Hand-over after the visit to the screening lab.

They need an automated microplate seal remover: a plate goes in sealed and comes out open. Staff now peel by hand, which is slow and splashes samples.

**Volume and cost:** 150 machines a year. Works cost below 4,500 euros, with no more than 8,000 euros of tooling in total.

**Plates:** ANSI/SLAS 1-2004 footprint, 127.76 x 85.48 mm, 10 to 45 mm high, up to 0.3 kg. Seals need up to 12 N to pull off across the plate. Some robots load plates lengthways and others crossways; this is set once at installation. Target: 200 plates an hour, handling included.

**Consumables they already stock:** adhesive tape 90 mm wide on 76.2 mm cores, rolls up to 135 mm across. Waste goes on reels with a 16 mm bore and a notch for a 5 mm cross pin, 76 mm hub, 105 mm wide, 170 mm across when full. Both are changed by hand, without tools.

**Space:** 420 mm wide, 710 mm deep and 420 mm high when shut. A shelf hangs 800 mm above the bench. Two people carry it, so 40 kg at most.

**Samples:** removed seals are wet underneath. No drop may fall into an open well or reach the electrics. Normal pressure on a plate stays under 70 N.

**Safety:** opening the machine to change tape must stop all drives. No powered motion that a hand can reach may press harder than 170 N, even after one fault. The outside must take a 100 N push by hand. IEC 61010-1 applies.

**Surroundings:** indoor lab, 15 to 35 °C, IP20, wiped with mild detergent. Mains 115 or 230 V through a C14 inlet, 200 W. Control by RS232 on a nine-pin socket, and by hand at the front.

The designer's answer:

**What the plate and the clock demand**

Two hundred plates an hour is 18 s each. Robot handling takes part of that, so I aim for about 10 s. The height range needs 35 mm of adjustment; I take 44 mm. The hard requirement is the wet seal: once it is off, it must never hang above an open well.

**Turning the tape sideways**

The tape is pressed on the seal, then pulled round an edge so that it takes the seal with it. Winding it up in line with the track is simplest. Stacked, though, the full reel and roll need 170 + 135 mm above a peel plate whose top is at 190 mm, which makes 495 mm against 420. Side by side they fit, but the wet reel then stands over the open plates.

So the peel edge lies at 46.25° to the track and the tape leaves at 92.5°, to the right. The take-up spindle is skewed by 2.5° to meet it squarely. The reel hangs over its own drip tray. With the head fully down, a full reel reaches 219 - 44 - 85 = 90 mm above the bench, 16 mm above the tray's floor.

The peel plate is 4 mm stainless steel with polished, rounded edges. With 80 N upward, 50 mm from the side wall, and no help from its rear bracket, it sees 4,000 N mm over 123 x 4 mm, or 12 MPa; a fault can more than double that.

**Moving the plate, not the peeler**

A peeler travelling along a still plate would move about 9 kg, and the plate would still have to come out to the robot. A conveyor does both jobs. Its 400 mm stroke brings the seal's leading edge 2 mm past the roller's axis.

The car runs on one 15 mm miniature rail, pulled by a T5 belt. It must overcome 16 N of tape drag (0.6 N m at 38 mm), about 17 N of sliding friction (a quarter of 63 N from the head and 5 N of plate and nest) and 3 N of acceleration: 36 N. A size 23 stepper, counted at half its 1.9 N m, gives 75 N on a pulley of 12.7 mm radius; I rate it at 70 N.

**Two orientations without a motor**

A motor under the nest would need wires over the whole stroke. Instead the nest pivots on a post on the car, and a pin beneath it runs in a groove in the deck. A small steel switch blade leaves the groove straight, or leads the pin into a side branch that turns the nest by 90° in the last 150 mm. Changing over means loosening one screw, acceptable for a setting made once.

The acetal nest slides on the anodised deck, so the deck takes the pressing load. The deck's weakest section is the 6 mm left under the groove. If 188 N stood at the edge of the long slot, 44 mm away, spread over the nest's 140 mm, the stress would be about 10 MPa.

**Pressing with weight**

Lifting the plate would need less force, but would take away the deck under it. I lower the head, and its 88 N of weight does the pressing. It hangs on a Tr8 x 2 screw whose nut floats 6 mm. When the head lands, the nut drops away and two springs carry part of the weight: 88 - 48 = 40 N on the plate at first, 88 - 30 = 58 N at the end of the float. A tape roll and a reel, about 2 kg together, add some 20 N.

After 1 mm a windowed flag darkens a sensor, and a gate stops the downward steps. Dirt or a broken lead also reads as dark. If that fails, only the motor's current limits the force. At its full 2 A the motor is rated at 200 N and gives twice that when stalled. A fifth of the current would still leave 400 / 5 = 80 N, which with 88 N and those 20 N makes 188 N, too much for a hand. So it goes down on 0.28 A: 56 + 88 + 20 = 164 N. The screw's lead angle is 5.2°, below the friction angle of 8.5° at a coefficient of 0.15, so no brake is needed. Lowering 108 N takes tan 3.3° / tan 13.7° of the force of lifting it, or 26 N, and 0.28 A is rated at 28 N.

Going up with empty spindles, the full current would leave 400 - 88 = 312 N. The sense resistors of the lift's driver therefore cap it at 1.2 A, which no controller fault can raise: 240 - 88 = 152 N. That current is rated at 120 N, for a lift of about 108 N.

The rubber roller stands 0.5 mm below the peel plate. An eccentric at each end levels it.

**Tape pull as the reel fills**

A second size 23 motor drives the spindle through 60:16 teeth. At its full 2.8 A, a stuck hub would let its holding torque pull 1.9 x 3.75 / 0.038, or about 190 N, on an empty reel. The controller therefore sets it to 2.5 A, which makes that 167 N and leaves a rated 2.95 N m after losses, still enough to make the hub slip. The reel's radius grows from 38 to 85 mm, so a fixed speed cannot suit it. The motor winds slightly fast, and a slip hub set to 2.8 N m sets the pull: 74 N empty, 33 N full. With a friction coefficient of 0.2 and half a turn round the edge, 33 / 1.87 leaves 17.6 N at the seal.

If the hub were screwed tight, the rated 2.95 N m would put 78 N on an empty reel, 50 mm outside the 16 mm spindle's pin hole. That is 21 MPa, or 44 MPa at full holding torque. Even tripled for the notch at the hole, that is 132 MPa, below the 205 MPa or so at which 303 stainless steel yields. The spindle runs in two 6903 bearings. The supply drum has a felt brake with a knob.

Friction alone would not keep the waste reel from sliding forwards off its spindle. A leaf of spring steel at the tip slopes up towards the reel. It gives way as the reel is pushed on, then stands 2 mm proud in front of it, so that the cross pin stays at least 3 mm deep in the notch. A finger presses it down to let the reel off. The spindle is 25 mm longer for it and ends 7 mm behind the closed cover.

**A seam across the corner**

The tape roll slides off to the left and the waste reel to the front. A door on one side would free only one of them. The housing is therefore split diagonally, and the clear front corner folds back over the roof on two friction hinges. It peaks at about 690 mm, under the shelf. A magnetic switch on a metal jamb opens the motor relay, so the housing carries no fixed wiring; the fan unplugs through its hatch.

**Processes that need no moulds**

Injection moulds for shells this size would exceed the tooling limit.

- **Frame and head:** 6061 plate and bar, milled, with dowels where alignment matters.
- **Panels, flags and peel plate:** laser-cut steel; the floor pan is folded.
- **Shells:** ABS V0 and acrylic, cut flat and bent hot. Bends stray, so the base shell has slotted holes and the housing stands on cleats cemented against a gauge.
- **Control pod:** nylon powder printing, with its bosses built in.
- **Drip tray:** vacuum formed over one simple tool, with 6° of draft.
- **Shafts, axles and eccentrics:** turned stainless steel.

Rails, motors, belts, bearings, slip hub, sensors and hinges are bought.

**Power and leads**

A 24 V, 200 W supply sits in the base, below the floor pan and tray. Base plate, rear panel and floor pan each have an earth lead. One main board carries three drivers. The nest has no wires; hanging loops serve the head. A clamp on the motor rail absorbs the energy when someone shoves the nest by hand.

**Building and servicing it**

The column, with rails, screw and back plate, is built on the bench and set on the base plate. Beams, conveyor motor, rear panel and floor pan follow, then the track and main board. Base shell, deck and nest come next, then the tape head. The housing follows, then the fan and the cover. With the fan unplugged, the housing comes off by six screws. The fan and its guard lift out together, opening a hatch to the main board.

**Check against the brief**

- **Size:** met; 376 x 638 x 379 mm over screw heads, fan guard and hinges.
- **Shelf:** met, about 690 mm at the peak of the cover's swing.
- **Mass:** met, 35 kg.
- **Plates:** met; the head covers 8 to 50 mm, and the nest takes the standard footprint both ways.
- **Rate:** not yet shown with handling. Travel in 1.5, down 2.1, dwell 2.5, peel 0.9, up 2.1 and out 1.0 s make 10.1 s. That leaves the robot 7.9 of the 18 s, which the lab must confirm.
- **Peel force:** 17.6 N against 12 N on a full reel; edge friction is to be tested.
- **Plate pressure:** not yet certain to stay under 70 N; the head stops after 1 mm of float, with 88 - 45 + 20 = 63 N on the plate. The weight of tape and reel is an estimate, to be tested; if it and the springs' tolerance together pass 27 N, stronger springs are needed.
- **Hand force:** 170 N is not yet safely kept. The conveyor gives 149 N even at full holding torque, and the tape 74 N while the hub slips. Three cases at standstill rest on the lowered currents: 164 N from the head going down after a sensor fault, 152 N from the lift going up with empty spindles, and 167 N from the take-up with a stuck hub. With as little as 3 N to spare, each is to be measured, and first worked out for the strongest motor, the heaviest tape and a well-greased screw, which gives more force. Any case above the limit needs a lower current, and with it a lighter head or a lower hub setting.
- **Consumables:** changed without tools. The spindle is drawn at the reel bore's full 16 mm, so its sliding fit has still to be set. A full reel clears the seal sensor's amplifier, the nearest part of the head, by about 2.5 mm and the peel plate by about 4 mm, and the leaf at the spindle's tip keeps it from sliding off.
- **Drips:** the reel is over its tray, which with the floor pan covers the power supply; splashing at the edge, into wells or onto the head's sensors, is to be tested.
- **Cover stop:** met by the relay circuit.
- **100 N push, IEC 61010-1, IP20, 200 W draw, 15 to 35 °C and detergent:** to be tested.
- **Mains inlet, RS232 and front keys:** met; a C14 inlet feeds a 115/230 V supply, and there are a nine-pin socket and two keys.
- **Cost and tooling:** not costed; this must be done for 150 a year before release. Mould-free shells, bought drives and the motorless swivel serve them.

Weak spots: tape pull more than halves as the reel fills. On its lowered currents the lift has only about a tenth of its force to spare; should it stall, it must run more slowly, which takes time from the robot's 7.9 s. The take-up has 5% over its hub's slipping torque; if it stalls, the hub must be eased to 2.5 N m, which still leaves 15.7 N at the seal. The plate opening stays open to a hand, so safety there rests on limited force. The opening cover sweeps about 190 mm past the left side, which must be kept free; the lab has still to be asked whether it can be.

design.py (build123d, millimetres) builds the pieces and their assembly, and ends with product, the parts list, where each made piece names the folder of its shop programs. Its other words: bodies: what moves as one, the first standing still; joins: how the copies of a body hold; joints: a tree, each at 0 in the pose drawn; holds_by: the pair that keeps a setting, or hand, or load; stops: copies that meet at the end of a range; couples: gears, screws, belts and cables; followers: pushed along until they touch; springs: their two ends; cables: drawn only; order: each copy with the way it comes from, and how far; show: about six seconds of the product at work; pushed: stays until it is moved on; yearly: how many are made in a year; spec: the ratings, loads, sizes and flows of such a product; drives: what moves each axis; tools: tool points with their payload; unit: two parts of one bought reducer or screw. Part 1 of 4:

FILE: design.py
"""XPeel automated microplate seal remover, without its two consumables (tape roll and waste reel).

x runs to the right from the middle of the housing, y to the rear from the front wall of the base,
z up from the bench. Pieces that occur once are built in place; the others about their own origin.
"""
import functools
import math
from typing import NamedTuple

from build123d import *


# ---- Housing and cover
HALF_W, FRONT_Y, REAR_Y, TOP_Z = 187, -9, 443, 373
HEM_Z, COVER_HEM_Z = 106, 107  # lower edges of housing and cover
SHELL_T = 6
CEILING_Z = TOP_Z - SHELL_T
INNER_X = HALF_W - SHELL_T
REAR_R, POST_R, COVER_R, TOP_EDGE_R = 88, 15, 85, 3
POST_X = 168  # the housing's front post ends here
SEAM = 161  # x + y on the diagonal seam
HOUSING_END_Y = SEAM + HALF_W + 1
NOTCH_X, NOTCH_Y, NOTCH_Z, NOTCH_R = -30, 97, 189, 18
FRONT_FOOT_R, SIDE_FOOT_R = 24, 12  # the notch's front foot swings past the nest as the cover opens
HINGE_Z, HINGE_AT, HINGE_PITCH, KNUCKLE_L, KNUCKLE_D, HINGE_PIN_D = TOP_Z + 1.5, (-199, 199), 22, 16, 8, 3
BEAM_L, BEAM_T, BEAM_H, BEAM_GAP = 438, 10, 20, 4.5
COVER_BEAM_H, COVER_PAD_W, HOUSING_PAD_W, PAD_H = 14, 44, 30, 25  # both beams are deeper at the hinges
HINGE_SCREW_Z = CEILING_Z - BEAM_H / 2
DIAGONAL = Pos(-3, SEAM + 3, 0) * Rot(0, 0, -45)  # x along the seam, y toward the housing
BUMPER_AT = (166, 240)
STOP_X, STOP_Z = 161, (292, 335)  # the closed cover bears on two buffers here
STRIP_W, SIDE_STRIP_T, MAGNET_T = 14, 8, 10
FAN_AT, FAN_PITCH, FAN_T, GUARD_S, GUARD_T = (31, 250), 71.5, 25, 106, 8  # height on the rear wall
HATCH_S, HATCH_PITCH = 84, 92  # guard and fan come off as one, and open the bay of the main board
# The housing stands on three seats: its top on the jamb, its cleat on the side beam and its rear cleat on the rear panel
JAMB_X, JAMB_T = (0.2 - INNER_X, -160), 15
BULKHEAD_Y = HOUSING_END_Y + JAMB_T
HOUSING_SCREW_Y, HOUSING_SCREW_Z, HOUSING_HOLE_D = HOUSING_END_Y + JAMB_T / 2, (184, 342), 4.4
CLEAT_T, CLEAT_X, CLEAT_Y, CLEAT_SCREW_Y, CLEAT_DOWEL_Y = 12, 161, (25, 225), (65, 135), (34, 212)
CLEAT_PLAY = 3  # along y, in its slots: two dowels set the housing sideways, the rear cleat lengthways
REAR_CLEAT_X, REAR_CLEAT_Z, REAR_CLEAT_SCREW_X, REAR_CLEAT_SCREW_Z = (-62, 22), (91, 128), (-47, 7), 98
LOCK_Z, LOCK_PITCH = 150, 32  # cover switch

# ---- Base
FOOT_H, BASE_T = 12, 12
BASE_Z = FOOT_H + BASE_T
SKIRT_X, SKIRT_T, SKIRT_REAR_Y, LIP_Z = 178.5, 4, 434, 118
SKIRT_PLAY, SKIRT_SLOT_L = 0.5, 8.5  # beside the frame and under deck and cleat; the slots take up the stray of the hot bends
LEG_X, LEG_Y = -86, -100
FRAME_X = SKIRT_X - SKIRT_T - SKIRT_PLAY
FRAME_Z = 108  # top of the beams
SKIRT_TOP = FRAME_Z - SKIRT_PLAY
FRAME_FRONT_Y, FRAME_REAR_Y = 12, 355
RAIL_FACE_X = 15 - FRAME_X
TRACK_X0, TRACK_X1 = -83, -71
SIDE_X = FRAME_X - 10
UPRIGHT_Y, UPRIGHT_T, UPRIGHT_TOP = 327, 12, 358
PANEL_T = 4
PANEL_Y = SKIRT_REAR_Y - SKIRT_T - PANEL_T
PAN_Z, PAN_T = 72, 1.5
PAN_PLAY, PAN_SHOULDER = 1, 6  # the right flange is screwed tight; the left one stands off its beam and hangs on shoulder screws
PAN_X = TRACK_X1 + PAN_PLAY
PAN_SCREW_Z, PAN_LEFT_Y, PAN_RIGHT_Y, ACCESS_D = 100, (45, 115, 250), (90, 160, 270), 8  # each screw is driven through a hole in the far side
TRAY_X, TRAY_Y, TRAY_H, TRAY_T, TRAY_DRAFT = (-46, 160), (13, 195), 20, 2, 6  # a full waste reel, 170 across, comes down inside it, and the head stays above its rim
TRAY_STUDS = ((0, TRAY_Y[1] + 2.5), (110, TRAY_Y[1] + 2.5), (TRAY_X[0] - 3, 100))
ARM_ROOM_W, ARM_ROOM_H, ARM_GUARD_T = 22, 18, 3  # where the car's arm reaches out under the nose
SUPPLY_AT = (97, 160)  # power supply
INLET_AT, SERIAL_AT = (45, 76), (45, 36)
SERIAL_SHELL, SERIAL_PLAY = (19.3, 10.7), 0.7  # rear shell of a size E D-sub, IEC 60807
EARTH_X, EARTH_Y, PAN_LEAD_AT = 112, (386, 402, 370), (136, 372)  # one screw for each lead: the inlet's, the rear panel's, the supply's; the floor pan's
PANEL_EARTH_AT, PAN_EARTH_AT, GROMMET_AT = (68, 52), (128, 285), (-143, 190)
TERMINAL_T, TOOTHED_T, GROMMET_D = 0.8, 1.2, 20  # the grommet passes the cover switch's plug

# ---- Deck, nest and swivel
DECK_T = 12
DECK_Z = FRAME_Z + DECK_T
DECK_X0, DECK_X1, NOSE_Y, NOSE_R, DECK_EDGE_R = -180, -57, -187, 83.5, 2
PIVOT = (-133, -127)
SLOT_W, TRAVEL = 8, 400  # far enough in for the seal's leading edge to lie under the roller
PORTRAIT_OUT = 75  # the nest stops here if it leaves in portrait
HOME_AT, VANE_FRONT = 84, 40  # the vane darkens the sensor from here right out; past its edge the car creeps until the encoder tells portrait from landscape
PIN_SIDE, PIN_LEAD = 46, 83  # guide pin from the pivot, nest in portrait
GROOVE_W, GROOVE_DEEP, BRANCH_R = 5, 6, 20
GROOVE_X, BRANCH_Y = PIVOT[0] + PIN_SIDE, PIVOT[1] + PIN_SIDE
GROOVE_Y = (PIVOT[1] - PIN_LEAD + PORTRAIT_OUT, PIVOT[1] - PIN_LEAD + TRAVEL + 3)
PIN_D, PIN_L, PIN_IN = 4, 12, 7  # guide pin
KNOCK_OUT_D = 2.5  # over the guide pin
SWITCH_R, SWITCH_THROW = 12.5, 9.8
TIP_SINK, TIP_LAG = 1, 2  # depth of a recess in the groove's wall, and its place past the start of the branch: thrown for portrait, the blade hides its tip there from the pin
RAMP_ANGLE, RAMP_L = 42, 13  # the pin rolls so far round the blade's heel, and a ramp leads it back to the groove's wall
SWITCH_AT = (GROOVE_X + GROOVE_W / 2 + SWITCH_R, BRANCH_Y - GROOVE_W / 2 - SWITCH_R)
NEST_AT, NEST_L, NEST_W, NEST_R = (-91, -104), 140, 97, 12
NEST_Z, NEST_FLOOR, NEST_TOP = DECK_Z + 0.1, 134, 139  # its weight settles it on the deck, where it slides; the deck bears the head's load
POCKET_L, POCKET_W, LEAD_IN = 128.3, 86, 1.5  # ANSI/SLAS 1-2004 microplate footprint
WAIST_W, WAIST_DEEP = 54, 15
BUSH_Z, BUSH_L, NEST_FLOAT = NEST_Z + 0.2, 8, 0.5  # the post only tows the nest, which floats on it so far each way

# ---- Conveyor
RAIL_Z, RAIL_MID_Y, RAIL_L = 78, 147, 470
RAIL_W, RAIL_H, RAIL_PITCH, CARRIAGE_W, CARRIAGE_PITCH = 15, 16, 40, 32, 25  # 15 mm miniature rail
DOWEL_D, DATUM_H, DATUM_PITCH = 4, 3, 36  # rails and carriages are pushed against two dowels, then screwed down
DOWEL_FREE = 4.2  # of two dowels far apart, the front one locates and the rear one's hole has play
RAIL_DATUM, CARRIAGE_DATUM = (RAIL_W + DOWEL_D) / 2, (CARRIAGE_W + DOWEL_D) / 2
CAR_Y, CAR_X, CAR_T = -52, RAIL_FACE_X + RAIL_H, 16
CAR_FOOT_Z, CAR_TOP, TONGUE_L = 44, FRAME_Z - 2, 20
BELT_PITCH, BELT_W = 5, 10  # T5 belts
SMALL_TEETH, LARGE_TEETH, LONG_BELT_TEETH, SHORT_BELT_TEETH = 16, 60, 200, 73
SMALL_R, LARGE_R = (n * BELT_PITCH / (2 * math.pi) for n in (SMALL_TEETH, LARGE_TEETH))
BELT_X, BELT_Z, MOTOR_Y = -113, 62, 386
BELT_SPAN = (LONG_BELT_TEETH - SMALL_TEETH) * BELT_PITCH / 2
IDLER_Y, IDLER_X = MOTOR_Y - BELT_SPAN, BELT_X + 9
LAND_Z = round(BELT_Z + SMALL_R - 0.5, 2)  # between the teeth of the upper run
CLAMP_Y, CLAMP_L, CLAMP_W = -41.5, 25, 28
PLATE_T, MOTOR_SINK = 10, 4  # motor plates and their recess
MOTOR_S, MOTOR_L, MOTOR_PITCH, MOTOR_PILOT, ENCODER_L = 56.4, 76, 47.14, 38.1, 16  # NEMA 23
MOTOR_X = BELT_X + 21
PULLEY_MID = 13.5  # from the end of a small pulley's hub to the middle of its teeth

# ---- Elevator
LIFT = 44  # for plates from 8 to 50 high
FLOAT, TRIP = 6, 1  # once the head has landed the nut drops away from it, and two springs carry about half its weight; the contact sensor trips after TRIP
NUT_PITCH, NUT_FLANGE_T, NUT_HOLE = 11.3, 3.5, 3.5  # Tr8 flange nut; its four holes are plain
LIFT_RAIL_X, LIFT_RAIL_Z, LIFT_RAIL_L, LIFT_CARRIAGE_Z = (-20, 114), 250, 140, 270
BACK_Y = UPRIGHT_Y - RAIL_H - PLATE_T
BACK_X1, BACK_Z0 = 135, 174
SCREW_AT, SCREW_L, SCREW_LEAD = (45, BACK_Y + PLATE_T / 2), 100, 2
LIFT_MOTOR_Z, MOUNT_T, LIFT_MOTOR_S, LIFT_MOTOR_PITCH = 92, 8, 42.3, 31  # NEMA 17
NUT_Z, NUT_PLATE_X = BACK_Z0 - PLATE_T, (4, 95)
GUIDE_PITCH, GUIDE_L = 68, PLATE_T + FLOAT
SHOULDER_THREAD, SHOULDER_SPARE = {4: 8, 5: 9.5}, 2  # shoulder screws, M5 to ISO 7379: their thread, and how much deeper its hole is tapped
SPRING_PITCH, SPRING_SINK, FLOAT_SPRING_L = 34, 3, 25
SPRING_ROOF = BACK_Z0 - SPRING_SINK + FLOAT_SPRING_L
FLOAT_SPRING = {"wire": 1, "outer": 10, "active_coils": 10, "free_length": 42}  # 24 N each, 15 N at the end of the float
FLAG_T, FLAG_PITCH, SENSOR_PITCH = 1.5, 10, 19
FLAG_REACH, FLAG_WINDOW = 17, 5  # the contact sensor looks through a window, whose upper edge darkens it once the head has landed
STOP_H, STOP_W, STOP_T, BUFFER_H = 30, 20, 12, 6

# ---- Tape head, at the top of its travel
WALL_X0, WALL_X1, HEAD_Z = -50, -38, 326
PEEL_Z, PEEL_T, PEEL_EDGE_R = 186, 4, 1.5
SKEW = 2.5  # the tape turns through so much more than a right angle
PEEL_MID, PEEL_ANGLE = (-110, 84), 45 + SKEW / 2  # the edge's angle to the track sends the tape square onto the take-up spindle
TAB_RELIEF, TAB_RELIEF_X = 1.8, -63  # the front tab passes over the opened wells
PEEL_SCREW_Y = (37, 76, 115)
BRACKET_Y0, BRACKET_Y1, BRACKET_X0, BRACKET_X1 = 146, 158, -176, -37
ROLLER_D, ROLLER_X, ROLLER_L, CORE_D = 25, -112, 100, 20
NIP = 0.5  # the roller, trued on its core, is set so far proud of the peel plate, on a feeler gauge; the head's 50 N squeeze its rubber by 0.2 at most
ROLLER_AT = (165, PEEL_Z - NIP + ROLLER_D / 2)
# Each end of the roller's axle lies in an eccentric, which raises or lowers it by its throw and is locked by a set screw
THROW, ECCENTRIC_D, ECCENTRIC_L, ECCENTRIC_AF, ECCENTRIC_HEAD = 0.6, 10, 8.5, 12, 3
ECCENTRIC_AT = (ROLLER_AT[0] + THROW, ROLLER_AT[1])
BRACKET_LEG_X, BLOCK_T, BLOCK_Y1 = BRACKET_X0 + 12, 9, BRACKET_Y1 + 19
BLOCK_X, BLOCK_X1, WALL_LOCK_X = BRACKET_X0 + BLOCK_T / 2, BRACKET_X0 + BLOCK_T, WALL_X0 + BLOCK_T / 2
ARCH_Y, ARCH_T, ARCH_TOP, EYE_X = 6, 14, 240, -104
CHANNEL_X, CHANNEL_W, CHANNEL_DEEP = (EYE_X + 7, -58), 7, 3  # for the fibre, in the arch's top
FIBRE_HOLE, FIBRE_GROMMET_D, FIBRE_CLIP_AT = (-55, 140), 6.4, (96, 173.5)  # the sensor's fibre runs under the peel plate, beside the tape
SPOOL_AT = (242, 265)
SPOOL_FLANGE_D, SPOOL_FLANGE_T, SPOOL_GAP = 146, 12, 3
DRUM_D, DRUM_L, DRUM_NOSE_D, DRUM_NOSE_L = 76, 100, 61, 12  # for a tape core of 76.2 mm bore, 90 long
DRUM_Z = SPOOL_GAP + SPOOL_FLANGE_T
CLUTCH_Z = DRUM_Z + 73  # floor of the clutch room
FELT_T, CLUTCH_WASHER_T, CLUTCH_SPRING_L = 2, 2, 16
CLUTCH_SPRING = {"wire": 2, "outer": 17.5, "active_coils": 2.5, "free_length": 20}  # 70 N and 0.3 N m of drag as drawn
DRAG_TURNS = 3  # of the knob: so many in give 0.6 N m, so many out next to none
COUNT_R, COUNT_HOLES = 55, 12
SPRING_SEAT, CORE_SPRING_W, CORE_SPRING_T, CORE_SPRING_RISE = DRUM_D / 2 - 6, 16, 0.6, 6.5  # a roll presses it in by 1.8 mm, with 50 N
SPINDLE_Z, SPINDLE_D, SPINDLE_OUT = 219, 16, 141
TAKE_UP = Pos(47, 145, 0) * Rot(0, 0, SKEW)  # y along the spindle, from the front wall's face
RIBS = {-40: (199, 259), 82: (151, 206, 262)}  # x of each rib: heights of its screws
RIB_L = 100
DRIVE_Y = PLATE_T + RIB_L
KEEPER_SCREWS = ((-14, 22), (-24, -10))
WALL_HOLE_AT, WALL_HOLE_D = (37, 303), 6  # in the front wall
SHORT_SPAN, SHORT_LEAN, TAKE_IN = 79.6, 56.5, 3  # spindle to motor, its angle, and how far the motor slides to tension the belt
REEL_PIN_D, REEL_PIN_L, REEL_PIN_Y = 5, 24, -10  # drives the reel by its notch
# A leaf at the spindle's tip slopes up toward the reel and keeps it on; a finger presses it down onto its bed
CATCH_BED, CATCH_RISE, CATCH_W, CATCH_T = 5, 5, 6, 0.3  # the bed's height is from the spindle's axis
CATCH_Y, CATCH_SCREW_Y = (-114.5, -132.5, -140.5), -136.5  # free end, bend and screwed end
REEL_MOTOR_AT = (SHORT_SPAN * math.cos(math.radians(SHORT_LEAN)), SPINDLE_Z + SHORT_SPAN * math.sin(math.radians(SHORT_LEAN)))
REEL_BELT_Y = DRIVE_Y + PLATE_T + 0.5 + PULLEY_MID
# The motor winds a tenth faster than the conveyor pays tape out, and the large pulley slips on its hub at 2.8 N m: 74 N of tape pull on an empty reel, 33 N on a full one
SLIP_D, SLIP_L, SLIP_SEAT_D, SLIP_WEB, SLIP_LINING, SLIP_SCREW_AT = 45, 33, 35, 6, 2.5, 3
AMPLIFIER_AT = (-43, 312)

# ---- Control pod
POD_X, POD_W, POD_FACE_H, POD_R, POD_T, POD_LEAN = 69, 166, 83, 11, 3, 35
POD_BACK_W, POD_BACK_Z = 172, (14, 105)
POD_FACE = Pos(POD_X, -48, 71) * Rot(90 - POD_LEAN, 0, 0)  # z out of the sloping face
OVERLAY, OVERLAY_T = (152, 69), 0.5
WINDOW, WINDOW_V = (78, 26), 12
KEY_S, KEY_U, KEY_V = 14, 58, (22, -3)
KEY_PLAY = 0.4  # between a key's flange and the pod
POD_BOARD_DEEP, PCB_T = 10.8, 1.6
KEY_BOARD, KEY_BOARD_AT = (26, 38), (64.5, 9.5)

# ---- Main board
BOARD, BOARD_AT, BOARD_HOLES, STANDOFF_H = (190, 140), (55, 225), ((-89, -64), (0, -64), (89, -64), (-89, 64), (0, 64), (89, 64)), 10
BOARD_PLACE = Plane((BOARD_AT[0], UPRIGHT_Y + UPRIGHT_T + STANDOFF_H, BOARD_AT[1]), x_dir=(-1, 0, 0), z_dir=(0, 1, 0)).location
SOCKETS = {"conveyor motor": (62, -59), "lift motor": (22, -59), "reel motor": (-22, -59), "power": (-68, -59),
           "conveyor encoder": (72, 60), "lift encoder": (53, 60), "reel encoder": (-72, 60), "panel": (20, 60), "serial": (-16, 60), "fan": (38, 46),
           "cover": (86, -30), "conveyor home": (86, 30), "lift home": (-86, 42), "contact": (-86, 24), "spool": (-86, 6), "seal": (-86, -12)}

# ---- Standard screws. Those in metal on the car, the head, the motors, pulleys, floor pan and buffers go in with medium thread locker
PITCH = {3: 0.5, 4: 0.7, 5: 0.8, 6: 1.0, 8: 1.25}
CLEARANCE = {3: 3.4, 4: 4.5, 5: 5.5, 6: 6.6}
CAP_HEAD = {3: 5.5, 4: 7, 5: 8.5, 6: 10}
COUNTERBORE = {3: 6.5, 4: 8, 5: 10, 6: 11}
SOCKET_AF = {3: 2.5, 4: 3, 5: 4, 6: 5}
WASHER_T = {3: 0.5, 4: 0.8, 5: 1}
POINT = 0.3  # height of a drill's point, per diameter
LOW = (Align.CENTER, Align.CENTER, Align.MIN)
CUT = Mode.SUBTRACT
LEFT, RIGHT, FORE, AFT, DOWN, UP = (-1, 0, 0), (1, 0, 0), (0, -1, 0), (0, 1, 0), (0, 0, -1), (0, 0, 1)


# ======== Sketch helpers

def level(z):
    """Sketch plane for (x, y)."""
    return Plane.XY.offset(z)


def side(x):
    """Sketch plane for (y, z); its normal is +x."""
    return Plane.YZ.offset(x)


def across(y):
    """Sketch plane for (x, z); its normal is -y."""
    return Plane.XZ.offset(-y)


def facing(at, z, x=None):
    """A place whose z points the given way."""
    return Plane(at, x_dir=x or ((0, 1, 0) if abs(z[0]) > 0.9 else (1, 0, 0)), z_dir=z).location


def outline(points):
    """A face through (u, v) or (u, v, corner radius)."""
    turn = sum(a[0] * b[1] - b[0] * a[1] for a, b in zip(points, [*points[1:], points[0]]))
    face = Face(Wire.make_polygon([p[:2] for p in (points if turn > 0 else points[::-1])]))
    for u, v, r in (p for p in points if len(p) == 3 and p[2]):
        face = face.fillet_2d(r, [face.vertices().sort_by_distance((u, v, 0))[0]])
    return face


def rectangle(u0, u1, v0, v1, r=0):
    return [(u0, v0, r), (u1, v0, r), (u1, v1, r), (u0, v1, r)]


def centred(u, v, w, h, r=0):
    return rectangle(u - w / 2, u + w / 2, v - h / 2, v + h / 2, r)


def square(u, v, pitch):
    return [p[:2] for p in centred(u, v, pitch, pitch)]


def slot(length, width, angle=0):
    """A round-ended slot about the origin, by its overall length."""
    with BuildSketch() as sketch:
        SlotOverall(length, width, rotation=angle)
    return sketch.sketch


def slab(plane, points, thickness, mode=Mode.ADD):
    """Extrudes an outline along the plane's normal."""
    return extrude(plane * outline(points), amount=abs(thickness), dir=plane.z_dir * math.copysign(1, thickness), mode=mode)


def bore(plane, points, d, depth, mode=CUT):
    """Round holes (or bosses) from the plane, along its normal."""
    add([Solid.make_cylinder(d / 2, abs(depth), Plane(plane.from_local_coords(p), z_dir=plane.z_dir * math.copysign(1, depth))) for p in points], mode=mode)


def turned(profile):
    """The solid of a profile of (radius, z) about z."""
    return Solid.revolve(Plane.XZ * outline(profile), 360, Axis.Z)


def seat(place, d, depth, lead_in=0.5):
    """A fitting bore along the place's z, chamfered at its mouth."""
    add(turned([(0, 0), (d / 2 + lead_in, 0), (d / 2, lead_in), (d / 2, depth), (0, depth)]).moved(place), mode=CUT)


def bent(path, t):
    """Section of a sheet bent at each (u, v, radius) of the path; the sheet lies to its left."""
    ways = [(Vector(b[:2]) - Vector(a[:2])).normalized() for a, b in zip(path, path[1:])]
    other = []
    for p, before, after in zip(path, [ways[0], *ways], [*ways, ways[-1]]):
        q = Vector(p[:2]) + Vector(-before.Y - after.Y, before.X + after.X) * (t / (1 + before.dot(after)))
        other.append((q.X, q.Y, p[2] - math.copysign(t, before.cross(after).Z)) if len(p) == 3 else (q.X, q.Y))
    return [*path, *other[::-1]]


def hexagon(af, z0, z1, mode=Mode.ADD):
    corner = af / math.sqrt(3)
    return slab(level(z0), [(corner * math.cos(k * math.pi / 3), corner * math.sin(k * math.pi / 3)) for k in range(6)], z1 - z0, mode)


# ======== Fastenings: each row places its screws and cuts their holes

class Row(NamedTuple):
    kind: str
    d: float
    length: float
    places: list  # the head's seat; the shank points to -z
    grip: float  # from the seat to the piece with the thread
    sink: float  # depth of the counterbore

    @property
    def piece(self):
        return f"{self.kind} {'M' * (self.d in PITCH and self.kind != 'Dowel')}{self.d:g}x{self.length:g}"


def row(kind, d, length, points, way, grip, sink=0, frame=Location()):
    return Row(kind, d, length, [frame * facing(p, tuple(-w for w in way)) for p in points], grip, sink)


def from_below(points):
    return row("Cap screw", 5, 16, [(x, y, FOOT_H + 5.5) for x, y in points], UP, BASE_T - 5.5, 5.5)


def rail_holes(length):
    count = int((length - 12) // RAIL_PITCH) + 1
    return [(k - (count - 1) / 2) * RAIL_PITCH for k in range(count)]


def rows_on(frames, kind, d, length, points, way, grip, sink=0):
    return Row(kind, d, length, [p for f in frames for p in row(kind, d, length, points, way, grip, sink, f).places], grip, sink)


LEFT_X, TRACK_X, RIGHT_X = (RAIL_FACE_X - FRAME_X) / 2, (TRACK_X0 + TRACK_X1) / 2, (SIDE_X + FRAME_X) / 2
UPRIGHT_MID, UPRIGHT_BACK = UPRIGHT_Y + UPRIGHT_T / 2, UPRIGHT_Y + UPRIGHT_T
WALL_X, PEEL_TOP, MOTOR_PLATE_X = (WALL_X0 + WALL_X1) / 2, PEEL_Z + PEEL_T, MOTOR_X + MOTOR_SINK - PLATE_T
STOP_REACH = BUFFER_H + STOP_T / 2
CAR_STOPS = [facing((CAR_X + CAR_T / 2, CAR_Y - TONGUE_L / 2 - STOP_REACH, BASE_Z), UP, LEFT), facing((CAR_X + CAR_T / 2, CAR_Y + TONGUE_L / 2 + TRAVEL + STOP_REACH, BASE_Z), UP)]
LIFT_STOPS = [facing((55, UPRIGHT_Y, HEAD_Z + PLATE_T + STOP_REACH), FORE), facing((-10, UPRIGHT_Y, BACK_Z0 - LIFT - STOP_REACH), FORE, LEFT)]
BUFFERS = [*(p * facing((0, -STOP_T / 2, STOP_H - 6), FORE) for p in CAR_STOPS + LIFT_STOPS), *(facing((STOP_X, FRONT_Y + SHELL_T + BUFFER_H, z), FORE) for z in STOP_Z)]
VANE = facing((CAR_X + 5, CAR_Y, CAR_FOOT_Z), DOWN, LEFT)
FLAGS = [facing((BACK_X1, SCREW_AT[1], 310), RIGHT, AFT), facing((NUT_PLATE_X[1] + FLAG_T, BACK_Y + 12, NUT_Z + 5), LEFT, UP)]
SENSORS = [facing((RAIL_FACE_X, CAR_Y - VANE_FRONT + HOME_AT, CAR_FOOT_Z - FLAG_T / 2), RIGHT, UP), facing((BACK_X1 + FLAG_T / 2, UPRIGHT_Y, 316), FORE), facing((NUT_PLATE_X[1] + FLAG_T / 2, BACK_Y + PLATE_T, BACK_Z0 + 12 - TRIP), AFT)]
FEET = [facing((x, y, FOOT_H), DOWN) for x, y in ((-130, -35), (140, 34), (130, 398), (-130, 398))]
CLIPS = [facing((145, UPRIGHT_Y, 215), FORE), TAKE_UP * facing((87, 80, 235), RIGHT, FORE)]
FIBRE_CLIP = facing((WALL_X0, *FIBRE_CLIP_AT), LEFT, UP)
LOOM_D, FIBRE_CLIP_D, CLIP_T, CLIP_GRIP = 12, 3, 1.2, 2.6
EARTHS = [*(facing((EARTH_X, y, BASE_Z), UP, x) for y, x in zip(EARTH_Y, (RIGHT, RIGHT, AFT))), facing((PANEL_EARTH_AT[0], PANEL_Y, PANEL_EARTH_AT[1]), FORE, UP), facing((*PAN_EARTH_AT, PAN_Z - PAN_T), DOWN, FORE),
          facing((*PAN_LEAD_AT, BASE_Z), UP, AFT)]
FLOAT_SPRINGS = [(SCREW_AT[0] + s * SPRING_PITCH / 2, SCREW_AT[1]) for s in (-1, 1)]
SPOOL = facing((WALL_X0, *SPOOL_AT), LEFT, UP)  # z along the supply axle, from the wall
SKIRT_SCREWS = [(y, 86) for y in (22, 345)]
FLAG_HOLES, SENSOR_HOLES = [(0, s * FLAG_PITCH / 2) for s in (-1, 1)], [(s * SENSOR_PITCH / 2, 0) for s in (-1, 1)]
HINGE_HOLES = [t + s * HINGE_PITCH / 2 for t in HINGE_AT for s in (-1, 1)]
LOCK_HOLES = [LOCK_Z + s * LOCK_PITCH / 2 for s in (-1, 1)]
LCD_HOLES = [p[:2] for p in centred(0, WINDOW_V, 93, 55)]
KEY_BOARD_HOLES = [(KEY_U + 14, v) for v in KEY_V]
POD_BOSSES = ((-8, 96), (146, 96), (50, 25), (88, 25))
CLUTCH_TOP = CLUTCH_Z + FELT_T + CLUTCH_WASHER_T

ROWS = {
    "feet": rows_on(FEET, "Button screw", 5, 12, [(0, 0, 3.4)], DOWN, 3.4),
    "left beam": from_below([(LEFT_X, y) for y in (-70, 60, 200, 330)]),
    "track beam": from_below([(TRACK_X, y) for y in (30, 170, 310)]),
    "side beam": row("Button screw", 4, 20, [(RIGHT_X - 0.5, y, FOOT_H) for y in (40, 170, 310)], UP, BASE_T),
    "upright": from_below([(x, UPRIGHT_MID) for x in (-45, 0, 86)]),
    "upright left": row("Cap screw", 5, 16, [(TRACK_X0 + 5.5, UPRIGHT_MID, z) for z in (42, 74)], RIGHT, 6.5, 5.5),
    "upright right": row("Cap screw", 5, 12, [(FRAME_X - 5.5, UPRIGHT_MID, z) for z in (42, 70)], LEFT, 4.5, 5.5),
    "left beam dowels": row("Dowel", 4, 12, [(LEFT_X, y, BASE_Z + 5) for y in (-45, 300)], DOWN, 5),
    "upright dowels": row("Dowel", 4, 12, [(x, UPRIGHT_MID, BASE_Z + 5) for x in (-25, 155)], DOWN, 5),
    "deck dowels": row("Dowel", 4, 12, [(LEFT_X, y, FRAME_Z + 5) for y in (-30, 280)], DOWN, 5),
    "deck": row("Cap screw", 5, 16, [(x, y, DECK_Z - 5.5) for x in (LEFT_X, TRACK_X) for y in (25, 182, 340)], DOWN, DECK_T - 5.5, 5.5),
    "motor plate": from_below([(MOTOR_PLATE_X + PLATE_T / 2, MOTOR_Y + s * 33.5) for s in (-1, 1)]),
    "conveyor motor": row("Cap screw", 5, 10, [(MOTOR_X + 5, y, z) for y, z in square(MOTOR_Y, BELT_Z, MOTOR_PITCH)], LEFT, 5),
    "idler block": row("Cap screw", 4, 20, [(IDLER_X + PLATE_T / 2, IDLER_Y + s * 9, FOOT_H - 0.8) for s in (-1, 1)], UP, BASE_T + 0.8),
    "idler": row("Cap screw", 5, 25, [(IDLER_X - 17, IDLER_Y, BELT_Z)], RIGHT, 17),
    "car stops": rows_on(CAR_STOPS, "Cap screw", 4, 16, [(s * 5, 0, 4.5 - BASE_T) for s in (-1, 1)], UP, BASE_T - 4.5, 4.5),
    "lift stops": rows_on(LIFT_STOPS, "Cap screw", 4, 20, [(s * 5, 0, -UPRIGHT_T) for s in (-1, 1)], UP, UPRIGHT_T),
    "buffers": rows_on(BUFFERS, "Button screw", 3, 10, [(0, 0, 2.2)], DOWN, 2.2),
    "rail": row("Cap screw", 3, 12, [(RAIL_FACE_X + 5.5, RAIL_MID_Y + u, RAIL_Z) for u in rail_holes(RAIL_L)], LEFT, 5.5),
    "rail datum": row("Dowel", 4, 12, [(RAIL_FACE_X + DATUM_H, RAIL_MID_Y + u, RAIL_Z - RAIL_DATUM) for u in (-200, 200)], LEFT, DATUM_H),
    "car datum": row("Dowel", 4, 12, [(CAR_X - DATUM_H, CAR_Y + s * DATUM_PITCH / 2, RAIL_Z + CARRIAGE_DATUM) for s in (-1, 1)], RIGHT, DATUM_H),
    "car": row("Cap screw", 3, 12, [(CAR_X + 8.5, y, z) for y, z in square(CAR_Y, RAIL_Z, CARRIAGE_PITCH)], LEFT, 8.5, CAR_T - 8.5),
    "shelf": row("Cap screw", 4, 20, [(CAR_X + 4.5, CLAMP_Y + s * 4.5, LAND_Z + 5.5) for s in (-1, 1)], RIGHT, CAR_T - 4.5, 4.5),
    "clamp": row("Cap screw", 3, 16, [(x, y, LAND_Z + PLATE_T) for x, y, _ in centred(BELT_X, CLAMP_Y, 17, CLAMP_L - 6)], DOWN, PLATE_T),
    "vane": rows_on([VANE], "Button screw", 3, 8, [(*p, FLAG_T) for p in FLAG_HOLES], DOWN, FLAG_T),
    "head flag": rows_on(FLAGS[:1], "Button screw", 3, 8, [(*p, FLAG_T) for p in FLAG_HOLES], DOWN, FLAG_T),
    "nut flag": rows_on(FLAGS[1:], "Button screw", 3, 8, [(*p, 0) for p in FLAG_HOLES], UP, FLAG_T),
    **{name: rows_on([place], "Button screw", 3, 8, [(*p, 3) for p in SENSOR_HOLES], DOWN, 3) for name, place in zip(("car sensor", "head sensor", "nut sensor"), SENSORS)},
    "nest": row("Button screw", 3, 8, [(*PIVOT, BUSH_Z + BUSH_L + NEST_FLOAT + 0.8)], DOWN, 0.8),
    "post": row("Button screw", 3, 8, [(*PIVOT, CAR_TOP - 12.8)], UP, 1.3),
    "switch": row("Button screw", 4, 8, [(*SWITCH_AT, DECK_Z - 2.6)], DOWN, GROOVE_DEEP - 2.6, 2.6),
    "supply": row("Cap screw", 4, 10, [(x, y, FOOT_H + 5) for x, y, _ in centred(*SUPPLY_AT, 50, 150)], UP, BASE_T - 5, 5),  # its maker allows 3 mm of screw inside
    "earth": rows_on(EARTHS[:3], "Button screw", 4, 8, [(0, 0, TOOTHED_T + TERMINAL_T)], DOWN, TOOTHED_T + TERMINAL_T),
    "panel earth": rows_on(EARTHS[3:4], "Button screw", 4, 6, [(0, 0, TOOTHED_T + TERMINAL_T)], DOWN, TOOTHED_T + TERMINAL_T),
    "pan earth": row("Button screw", 4, 10, [(*PAN_EARTH_AT, PAN_Z)], DOWN, PAN_T + TOOTHED_T + TERMINAL_T),
    "pan lead": rows_on(EARTHS[5:], "Button screw", 4, 8, [(0, 0, TOOTHED_T + TERMINAL_T)], DOWN, TOOTHED_T + TERMINAL_T),
    "rear panel": row("Button screw", 4, 10, [(x, PANEL_Y + PANEL_T, FOOT_H + BASE_T / 2) for x in (-60, 0, 60)], FORE, PANEL_T),
    "inlet": row("Button screw", 3, 8, [(INLET_AT[0] + s * 20, PANEL_Y + PANEL_T + 3, INLET_AT[1]) for s in (-1, 1)], FORE, 3),
    "serial": row("Jack post", 3, 5, [(SERIAL_AT[0] + s * 12.5, PANEL_Y + PANEL_T + 1, SERIAL_AT[1]) for s in (-1, 1)], FORE, 1),
    "pan left": row("Shoulder screw", 4, PAN_SHOULDER + SHOULDER_THREAD[4], [(TRACK_X1 + PAN_SHOULDER, y, PAN_SCREW_Z) for y in PAN_LEFT_Y], LEFT, PAN_SHOULDER),
    "pan right": row("Button screw", 4, 8, [(SIDE_X - PAN_T, y, PAN_SCREW_Z) for y in PAN_RIGHT_Y], RIGHT, PAN_T),
    "skirt left": row("Button screw", 5, 12, [(-SKIRT_X - WASHER_T[5], y, z) for y, z in SKIRT_SCREWS], RIGHT, SKIRT_X + WASHER_T[5] - FRAME_X),
    "skirt right": row("Button screw", 5, 12, [(SKIRT_X + WASHER_T[5], y, z) for y, z in SKIRT_SCREWS], LEFT, SKIRT_X + WASHER_T[5] - FRAME_X),
    "skirt rear": row("Button screw", 4, 10, [(x, SKIRT_REAR_Y + WASHER_T[4], z) for x in (-86, 86) for z in (38, 90)], FORE, SKIRT_T + WASHER_T[4]),
    "pod": row("Button screw", 4, 10, [(x, SKIRT_T, z) for x, z in POD_BOSSES], FORE, SKIRT_T),
    "display": row("Tapping screw", 2.9, 9.5, [(*p, -POD_BOARD_DEEP - PCB_T) for p in LCD_HOLES], UP, PCB_T, frame=POD_FACE),
    "key board": row("Tapping screw", 2.9, 9.5, [(*p, -POD_BOARD_DEEP - PCB_T) for p in KEY_BOARD_HOLES], UP, PCB_T, frame=POD_FACE),
    "board": row("Button screw", 3, 6, [(*p, PCB_T) for p in BOARD_HOLES], DOWN, PCB_T, frame=BOARD_PLACE),
    "lift rails": row("Cap screw", 3, 12, [(x, UPRIGHT_Y - 5.5, LIFT_RAIL_Z + u) for x in LIFT_RAIL_X for u in rail_holes(LIFT_RAIL_L)], AFT, 5.5),
    "lift rail datums": row("Dowel", 4, 12, [(x + RAIL_DATUM, UPRIGHT_Y - DATUM_H, LIFT_RAIL_Z + u) for x in LIFT_RAIL_X for u in (-50, 50)], AFT, DATUM_H),
    "lift mount": row("Cap screw", 4, 20, [(SCREW_AT[0] + s * 24, UPRIGHT_BACK, LIFT_MOTOR_Z + MOUNT_T / 2) for s in (-1, 1)], FORE, UPRIGHT_T),
    "lift motor": row("Cap screw", 3, 8, [(*p, LIFT_MOTOR_Z + 4.5) for p in square(*SCREW_AT, LIFT_MOTOR_PITCH)], DOWN, 4.5, MOUNT_T - 4.5),
    "nut": row("Cap screw", 3, 10, [(*p, NUT_Z - NUT_FLANGE_T) for p in square(*SCREW_AT, NUT_PITCH)], UP, NUT_FLANGE_T),
    "guides": row("Shoulder screw", 5, GUIDE_L + SHOULDER_THREAD[5], [(SCREW_AT[0] + s * GUIDE_PITCH / 2, SCREW_AT[1], BACK_Z0 - GUIDE_L) for s in (-1, 1)], UP, GUIDE_L),
    "spring seats": row("Cap screw", 4, 8, [(*p, SPRING_ROOF) for p in FLOAT_SPRINGS], UP, 0),  # their heads centre the springs
    "back plate": row("Cap screw", 3, 10, [(x, BACK_Y + 3.5, z) for u in LIFT_RAIL_X for x, z in square(u, LIFT_CARRIAGE_Z, CARRIAGE_PITCH)], AFT, 6.5, 3.5),
    "back plate datum": row("Dowel", 4, 12, [(LIFT_RAIL_X[0] + CARRIAGE_DATUM, BACK_Y + PLATE_T + DATUM_H, LIFT_CARRIAGE_Z + s * DATUM_PITCH / 2) for s in (-1, 1)], FORE, DATUM_H),
    "side wall dowels": row("Dowel", 4, 12, [(WALL_X1 - 5, SCREW_AT[1], z) for z in (205, 317)], RIGHT, 5),
    "side wall": row("Cap screw", 5, 16, [(WALL_X0 + 5.5, SCREW_AT[1], z) for z in (188, 235, 304)], RIGHT, 6.5, 5.5),
    "top plate": row("Cap screw", 4, 12, [(x, y, HEAD_Z + 5.5) for x, y in ((WALL_X, 190), (WALL_X, 280), (10, SCREW_AT[1]), (100, SCREW_AT[1]))], DOWN, 5.5, 4.5),
    "take-up": row("Cap screw", 4, 12, [(x, y, HEAD_Z + 5.5) for x, y in ((-4, 5), (60, 5), (-30, DRIVE_Y + 5), (83, DRIVE_Y + 5))], DOWN, 5.5, 4.5, TAKE_UP),
    "take-up dowels": row("Dowel", 4, 16, [(x, 5, HEAD_Z + 9) for x in (-74, -48)], DOWN, 9, frame=TAKE_UP),
    "ribs front": row("Button screw", 4, 20, [(x, 0, z) for x in RIBS for z in RIBS[x]], AFT, PLATE_T, frame=TAKE_UP),
    "ribs rear": row("Button screw", 4, 20, [(x, DRIVE_Y + PLATE_T, z) for x in RIBS for z in RIBS[x]], FORE, PLATE_T, frame=TAKE_UP),
    "rib dowels front": row("Dowel", 4, 12, [(x, PLATE_T - 5, 232) for x in RIBS], AFT, 5, frame=TAKE_UP),
    "rib dowels rear": row("Dowel", 4, 12, [(x, DRIVE_Y + 5, 232) for x in RIBS], FORE, 5, frame=TAKE_UP),
    "keeper": row("Button screw", 4, 16, [(x, 0, SPINDLE_Z + z) for x, z in KEEPER_SCREWS], AFT, PLATE_T, frame=TAKE_UP),
    "reel catch": row("Button screw", 3, 8, [(0, CATCH_SCREW_Y, SPINDLE_Z + CATCH_BED + CATCH_T)], DOWN, CATCH_T, frame=TAKE_UP),
    "reel motor": row("Cap screw", 5, 16, [(x, DRIVE_Y + MOTOR_SINK - 5, z) for x, z in square(*REEL_MOTOR_AT, MOTOR_PITCH)], AFT, 5 + PLATE_T - MOTOR_SINK, frame=TAKE_UP),
    "amplifier": row("Button screw", 3, 16, [(AMPLIFIER_AT[0] + s * 20, -10, AMPLIFIER_AT[1]) for s in (-1, 1)], AFT, 10, frame=TAKE_UP),
    "bracket": row("Button screw", 4, 20, [(WALL_X, BRACKET_Y0, z) for z in (208, 271, 314)], AFT, BRACKET_Y1 - BRACKET_Y0),
    "bracket dowels": row("Dowel", 4, 12, [(WALL_X, BRACKET_Y1 - 5, z) for z in (222, 300)], AFT, 5),
    "roller block dowel": row("Dowel", 4, 16, [(BLOCK_X, BRACKET_Y1 + 5, 214.5)], FORE, 5),
    "roller block": row("Button screw", 4, 20, [(BLOCK_X, BRACKET_Y0, z) for z in (209, 220)], AFT, BRACKET_Y1 - BRACKET_Y0),
    "peel plate": row("Countersunk screw", 4, 12, [(WALL_X, y, PEEL_TOP) for y in PEEL_SCREW_Y], DOWN, PEEL_T),
    "peel corner": row("Button screw", 3, 10, [(BRACKET_X0 + 6, (BRACKET_Y0 + BRACKET_Y1) / 2, PEEL_Z)], UP, PEEL_T),
    "arch": row("Button screw", 4, 12, [(x, ARCH_Y + ARCH_T / 2, PEEL_Z) for x in (-57, -45)], UP, PEEL_T),
    "axle": row("Cap screw", 6, 20, [(0, 0, WALL_X0 - WALL_X1)], UP, 7, frame=SPOOL),
    "spool flange": row("Cap screw", 4, 16, [(24 * math.cos(a), 24 * math.sin(a), SPOOL_GAP + 4.5) for a in (math.radians(k * 120 + 60) for k in range(3))], UP, SPOOL_FLANGE_T - 4.5, 4.5, SPOOL),
    "core spring": row("Button screw", 3, 8, [(SPRING_SEAT + CORE_SPRING_T, 0, DRUM_Z + z) for z in (7, 16)], LEFT, CORE_SPRING_T, frame=SPOOL),
    "frame clip": rows_on(CLIPS[:1], "Button screw", 4, 10, [(0, 0, CLIP_GRIP)], DOWN, CLIP_GRIP),
    "head clip": rows_on(CLIPS[1:], "Button screw", 4, 10, [(0, 0, CLIP_GRIP)], DOWN, CLIP_GRIP),
    "fibre clip": rows_on([FIBRE_CLIP], "Button screw", 4, 10, [(0, 0, CLIP_GRIP)], DOWN, CLIP_GRIP),
    "bulkhead": row("Button screw", 4, 10, [(x, BULKHEAD_Y + PANEL_T, FRAME_Z + DECK_T / 2) for x in (-150, -105)], FORE, PANEL_T),
    "jamb": row("Button screw", 4, 20, [(-170, HOUSING_END_Y, z) for z in (215, 315)], AFT, JAMB_T),
    "housing": row("Button screw", 3, 16, [(-HALF_W - WASHER_T[3], HOUSING_SCREW_Y, z) for z in HOUSING_SCREW_Z], RIGHT, HALF_W + WASHER_T[3] + JAMB_X[0]),
    "cleat": row("Button screw", 4, 20, [(RIGHT_X, y, FRAME_Z + CLEAT_T + WASHER_T[4]) for y in CLEAT_SCREW_Y], DOWN, CLEAT_T + WASHER_T[4]),
    "cleat dowels": row("Dowel", 4, 12, [(RIGHT_X, y, FRAME_Z + 5) for y in CLEAT_DOWEL_Y], DOWN, 5),
    "rear cleat": row("Button screw", 4, 12, [(x, REAR_Y - SHELL_T + WASHER_T[4], REAR_CLEAT_SCREW_Z) for x in REAR_CLEAT_SCREW_X], FORE, REAR_Y - SHELL_T + WASHER_T[4] - PANEL_Y - PANEL_T),
    "cover switch": row("Button screw", 3, 20, [(-171, HOUSING_END_Y - 14, z) for z in LOCK_HOLES], AFT, 14),
    "magnet": row("Button screw", 3, 16, [(SIDE_STRIP_T + MAGNET_T - INNER_X, 325, z) for z in LOCK_HOLES], LEFT, MAGNET_T),
    "fan": row("Button screw", 4, 35, [(x, REAR_Y + 3, z) for x, z in square(*FAN_AT, FAN_PITCH)], FORE, 3 + FAN_T, GUARD_T - 3),
    "fan guard": row("Button screw", 4, 8, [(x, REAR_Y + 3, z) for x, z in square(*FAN_AT, HATCH_PITCH)], FORE, 3, GUARD_T - 3),
    "housing hinges": row("Button screw", 4, 8, [(t, BEAM_GAP - 2, HINGE_SCREW_Z) for t in HINGE_HOLES], AFT, 2, frame=DIAGONAL),
    "cover hinges": row("Button screw", 4, 20, [(t, 2 - BEAM_GAP, HINGE_SCREW_Z) for t in HINGE_HOLES], FORE, 2 + BEAM_T + 0.8, frame=DIAGONAL),  # bolted through: inserts would craze the acrylic
}
STANDOFFS = Row("Standoff", 3, STANDOFF_H + 6, [BOARD_PLACE * Pos(*p) for p in BOARD_HOLES], STANDOFF_H, 0)


def under_heads(depth, *names):
    return [p * Pos(0, 0, -depth) for n in names for p in ROWS[n].places]


def past_grip(*names):
    """Where each screw's insert or nut begins; z runs on along the screw."""
    return [p * Rot(180, 0, 0) for n in names for p in under_heads(ROWS[n].grip, n)]


def cut_at(r, profile, frame, only):
    tool = turned(profile)
    add([tool.moved(frame.inverse() * p) for p in (r.places if only is None else [r.places[k] for k in only])], mode=CUT)


def passing(*names, frame=Location(), only=None, fit=DOWEL_D + 0.03):
    """Clearance holes, with their counterbores or countersinks; for a dowel, its reamed fit."""
    for r in (ROWS[n] for n in names):
        hole = fit / 2 if r.kind == "Dowel" else CLEARANCE[r.d] / 2
        if r.kind == "Dowel":
            mouth = [(hole, 1.5), (hole - 0.1, 1.5), (hole - 0.1, 2), (0, 2 + POINT * 2 * (hole - 0.1))]
        elif r.kind == "Countersunk screw":
            mouth = [(hole, hole - 1.125 * r.d), (1.125 * r.d, 0), (0, 0)]
        else:
            mouth = [(hole, 0), (COUNTERBORE[r.d] / 2, 0), (COUNTERBORE[r.d] / 2, r.sink), (0, r.sink)] if r.sink else [(hole, 0), (0, 0)]
        cut_at(r, [(0, -r.grip), (hole, -r.grip), *mouth], frame, only)


def tapped(*names, through=0, frame=Location(), only=None):
    """Threads at their major diameter, blind with the tap drill's run-out or through; for a dowel, its press fit."""
    for r in (ROWS.get(n, n) if isinstance(n, str) else n for n in names):
        pitch = 0.2 if r.kind == "Dowel" else PITCH[r.d]
        core, wide = r.d - pitch, (r.d - 0.02 * (r.kind == "Dowel")) / 2
        end = -r.length - {"Dowel": 0.5, "Shoulder screw": SHOULDER_SPARE}.get(r.kind, 2 * pitch)
        floor = end - (0.5 if r.kind == "Dowel" else 2 * pitch)
        tail = [(wide, -r.grip - through), (0, -r.grip - through)] if through else [(wide, end), (core / 2, end), (core / 2, floor), (0, floor - POINT * core)]
        cut_at(r, [(0, -r.grip), (wide, -r.grip), *tail], frame, only)


def slotted(name, length, width):
    """Slots for a row of screws, each along its screw's x."""
    for place in ROWS[name].places:
        extrude(Plane(place) * slot(length, width), -ROWS[name].grip, mode=CUT)


def for_inserts(name, frame=Location()):
    r = ROWS[name]
    cut_at(r, [(0, -r.grip), (2.5, -r.grip), (2.5, -r.grip - 7.5), (0, -r.grip - 7.5)], frame, None)


# ======== Base frame

def make_base_plate():
    edge = FRAME_X - 0.5
    with BuildPart() as plate:
        slab(level(FOOT_H), [(-edge, LEG_Y + 5, 7), (LEG_X - 4.5, LEG_Y + 5, 7), (LEG_X - 4.5, 9, 24), (edge, 9, 8), (edge, PANEL_Y, 75), (-edge, PANEL_Y, 75)], BASE_T)
        for y in (IDLER_Y - 9, IDLER_Y + 9):  # the idler block slides here to tension the belt
            extrude(level(FOOT_H) * Pos(IDLER_X + PLATE_T / 2, y) * slot(9, 4.6, 90), BASE_T, mode=CUT)
        for x in range(-45, 16, 15):  # cooling air comes in from below
            slab(level(FOOT_H), centred(x, 160, 8, 140, 3.9), BASE_T, CUT)
        passing("left beam", "track beam", "side beam", "upright", "motor plate", "car stops", "supply")
        tapped("feet", "earth", "pan lead", "left beam dowels", "upright dowels", through=BASE_T)
        tapped("rear panel")
    return plate.part


def make_rail_beam():
    with BuildPart() as beam:
        slab(side(-FRAME_X), rectangle(LEG_Y + 11, RAIL_MID_Y + RAIL_L / 2, BASE_Z, FRAME_Z), FRAME_X + RAIL_FACE_X)
        slab(side(-FRAME_X), rectangle(FRAME_REAR_Y, REAR_Y, BASE_Z, FRAME_Z), 7, CUT)  # clears the skirt's corner
        tapped("rail", "car sensor", "skirt left", through=FRAME_X + RAIL_FACE_X)
        tapped("left beam", "deck dowels", "rail datum")
        tapped("deck", only=range(3))
        passing("left beam dowels", only=[0])
        passing("left beam dowels", only=[1], fit=DOWEL_FREE)
    return beam.part


def make_track_beam():
    t = TRACK_X1 - TRACK_X0
    with BuildPart() as beam:
        slab(side(TRACK_X0), rectangle(FRAME_FRONT_Y, FRAME_REAR_Y - 5, BASE_Z, FRAME_Z), t)
        slab(side(TRACK_X0), rectangle(235, 280, 32, 58, 8), t, CUT)  # way for the home sensor's lead
        bore(side(TRACK_X0), [(y, PAN_SCREW_Z) for y in PAN_RIGHT_Y], ACCESS_D, t)
        passing("upright left")
        tapped("pan left", through=t)
        tapped("track beam")
        tapped("deck", only=range(3, 6))
    return beam.part

def make_side_beam():
    t = FRAME_X - SIDE_X
    with BuildPart() as beam:
        slab(side(SIDE_X), rectangle(FRAME_FRONT_Y, FRAME_REAR_Y, BASE_Z, FRAME_Z), t)
        bore(side(SIDE_X), [(y, PAN_SCREW_Z) for y in PAN_LEFT_Y], ACCESS_D, t)
        passing("upright right")
        tapped("pan right", "skirt right", through=t)
        tapped("side beam", "cleat", "cleat dowels")
    return beam.part


def make_upright():
    left, right = DECK_X1 + 2, 155
    with BuildPart() as upright:
        slab(across(UPRIGHT_BACK), [(TRACK_X1, BASE_Z), (SIDE_X, BASE_Z), (SIDE_X, FRAME_Z - 2), (right, FRAME_Z - 2, 7), (right, UPRIGHT_TOP, 10),
                                    (left, UPRIGHT_TOP, 10), (left, FRAME_Z - 2, 7), (TRACK_X1, FRAME_Z - 2)], UPRIGHT_T)
        slab(across(UPRIGHT_BACK), rectangle(12, 72, 32, 84, 7), UPRIGHT_T, CUT)  # leads and air
        slab(across(UPRIGHT_BACK), centred(SCREW_AT[0], LIFT_MOTOR_Z - 12, LIFT_MOTOR_S + 3.7, 25, 7), UPRIGHT_T, CUT)  # clears the lift motor
        slab(across(UPRIGHT_BACK), rectangle(100, 140, 36, PAN_Z, 8), UPRIGHT_T, CUT)  # the supply's leads
        passing("lift mount", "lift stops", "upright dowels")
        tapped("lift rails", "lift rail datums", "head sensor", "frame clip", STANDOFFS, through=UPRIGHT_T)
        tapped("upright", "upright left", "upright right")
    return upright.part


def make_rear_panel():
    with BuildPart() as panel:
        plane = across(PANEL_Y + PANEL_T)
        slab(plane, rectangle(-98, 98, FOOT_H, FRAME_Z, 3), PANEL_T)
        slab(plane, centred(*INLET_AT, 27.5, 47.5, 1.5), PANEL_T, CUT)  # IEC 60320 C14 inlet with switch and fuse
        slab(plane, centred(*SERIAL_AT, *(v + SERIAL_PLAY for v in SERIAL_SHELL), 1.5), PANEL_T, CUT)  # DE-9 socket
        for x in range(-62, 0, 10):
            slab(plane, centred(x, 62, 4, 52, 1.9), PANEL_T, CUT)
        passing("rear panel")
        tapped("inlet", "serial", "skirt rear", "panel earth", "rear cleat", through=PANEL_T)
    return panel.part


def make_bulkhead():
    with BuildPart() as bulkhead:
        slab(across(BULKHEAD_Y + PANEL_T), rectangle(-178, DECK_X1, FRAME_Z, CEILING_Z - 4, 3), PANEL_T)
        bore(across(BULKHEAD_Y + PANEL_T), [GROMMET_AT], GROMMET_D, PANEL_T)  # the cover switch's lead
        passing("bulkhead")
        tapped("jamb", through=PANEL_T)
    return bulkhead.part


PAN_PATH = [(PAN_X, FRAME_Z - 1), (PAN_X, PAN_Z - PAN_T, 2 * PAN_T), (SIDE_X, PAN_Z - PAN_T, 2 * PAN_T), (SIDE_X, FRAME_Z - 1)]


def make_floor_pan():
    with BuildPart() as pan:
        slab(across(UPRIGHT_Y - 2), bent(PAN_PATH, PAN_T), UPRIGHT_Y - 2 - FRAME_FRONT_Y)
        slab(level(PAN_Z - PAN_T), centred(SCREW_AT[0], UPRIGHT_Y, 48, 90, 5), PAN_T, CUT)  # round the lift motor
        bore(level(PAN_Z), TRAY_STUDS, CLEARANCE[3], -PAN_T)
        bore(side(PAN_X), [(y, PAN_SCREW_Z) for y in PAN_LEFT_Y], CLEARANCE[5], PAN_T)
        bore(side(PAN_X), [(y, PAN_SCREW_Z) for y in PAN_RIGHT_Y], ACCESS_D, PAN_T)
        bore(side(SIDE_X), [(y, PAN_SCREW_Z) for y in PAN_LEFT_Y], ACCESS_D, -PAN_T)
        passing("pan right", "pan earth")
    return pan.part


def tray_body(inset, past=0):
    """The drip tray's drafted body, inset from its outside and running on past its rim."""
    slope = math.tan(math.radians(TRAY_DRAFT))
    rims = [level(z) * outline(rectangle(TRAY_X[0] + k, TRAY_X[1] - k, TRAY_Y[0] + k, TRAY_Y[1] - k, 14 - k)) for z, k in ((PAN_Z + inset, inset + (TRAY_H - inset) * slope), (PAN_Z + TRAY_H + past, inset - past * slope))]
    body = Solid.make_loft([r.outer_wire() for r in rims], ruled=True)
    return body.fillet(5 - inset, body.edges().group_by(Axis.Z)[0])


def make_drip_tray():
    with BuildPart() as tray:
        add(tray_body(0))
        add(tray_body(TRAY_T), mode=CUT)
    return tray.part


SKIRT_R = REAR_R - HALF_W + SKIRT_X
SKIRT_PATH = [(-74, SKIRT_REAR_Y), (-SKIRT_X, SKIRT_REAR_Y, SKIRT_R), (-SKIRT_X, LEG_Y, 10), (LEG_X, LEG_Y, 10), (LEG_X, 0, 15), (SKIRT_X, 0, 12), (SKIRT_X, SKIRT_REAR_Y, SKIRT_R), (74, SKIRT_REAR_Y)]


def make_skirt():
    with BuildPart() as skirt:
        slab(level(FOOT_H), bent(SKIRT_PATH, SKIRT_T), SKIRT_TOP - FOOT_H)
        slab(across(SKIRT_T), [(DECK_X1 + 1, SKIRT_TOP), (164, SKIRT_TOP), (164, LIP_Z, 4), (DECK_X1 + 1, LIP_Z, 4)], SKIRT_T)
        slab(across(LEG_Y + SKIRT_T), centred(CAR_X + CAR_T / 2, SKIRT_TOP, ARM_ROOM_W, 2 * ARM_ROOM_H, 2), SKIRT_T, CUT)  # the car's arm reaches out here
        slab(across(SKIRT_T), rectangle(POD_X - 25, POD_X + 65, 37, 94, 6), SKIRT_T, CUT)  # the panel's lead is plugged in through here, from above the floor pan
        for name in ("skirt left", "skirt right", "skirt rear"):
            slotted(name, SKIRT_SLOT_L, ROWS[name].d + 1)
        passing("pod")
    return skirt.part


def make_arm_guard():
    """Shuts the notch in the skirt's leg, so that no finger meets the car's arm or the belt."""
    def plan(wall):
        x, half, front = CAR_X + CAR_T / 2, ARM_ROOM_W / 2 + wall, PIVOT[1] - ARM_ROOM_W / 2 - wall
        return [(x - half, LEG_Y), (x - half, front, 4.5 + wall), (x + half, front, 4.5 + wall), (x + half, LEG_Y)]

    with BuildPart() as guard:
        slab(level(SKIRT_TOP), plan(ARM_GUARD_T), -ARM_ROOM_H - 2)
        slab(level(SKIRT_TOP), plan(0), -ARM_ROOM_H, CUT)
    return guard.part


# ======== Deck, conveyor and nest

def switch_outline():
    """The switch blade about its screw: a round heel, a straight back, and the outer wall of the branch."""
    centre = Vector(GROOVE_X + BRANCH_R - SWITCH_AT[0], BRANCH_Y + BRANCH_R - SWITCH_AT[1])
    wall = BRANCH_R + GROOVE_W / 2
    tip = centre + Vector(-wall, 0).rotate(Axis.Z, 10)
    heel = Vector(SWITCH_R, 0).rotate(Axis.Z, math.degrees(math.atan2(tip.Y, tip.X) + math.acos(SWITCH_R / tip.length)))
    with BuildSketch() as blade:
        Circle(SWITCH_R)
        add(outline([(0, 0), (3.5, SWITCH_R - 0.5), (tip.X + 1.5, tip.Y), (tip.X - 0.3, tip.Y), (heel.X, heel.Y)]))
        with Locations(centre):
            Circle(wall, mode=CUT)
    return blade.sketch
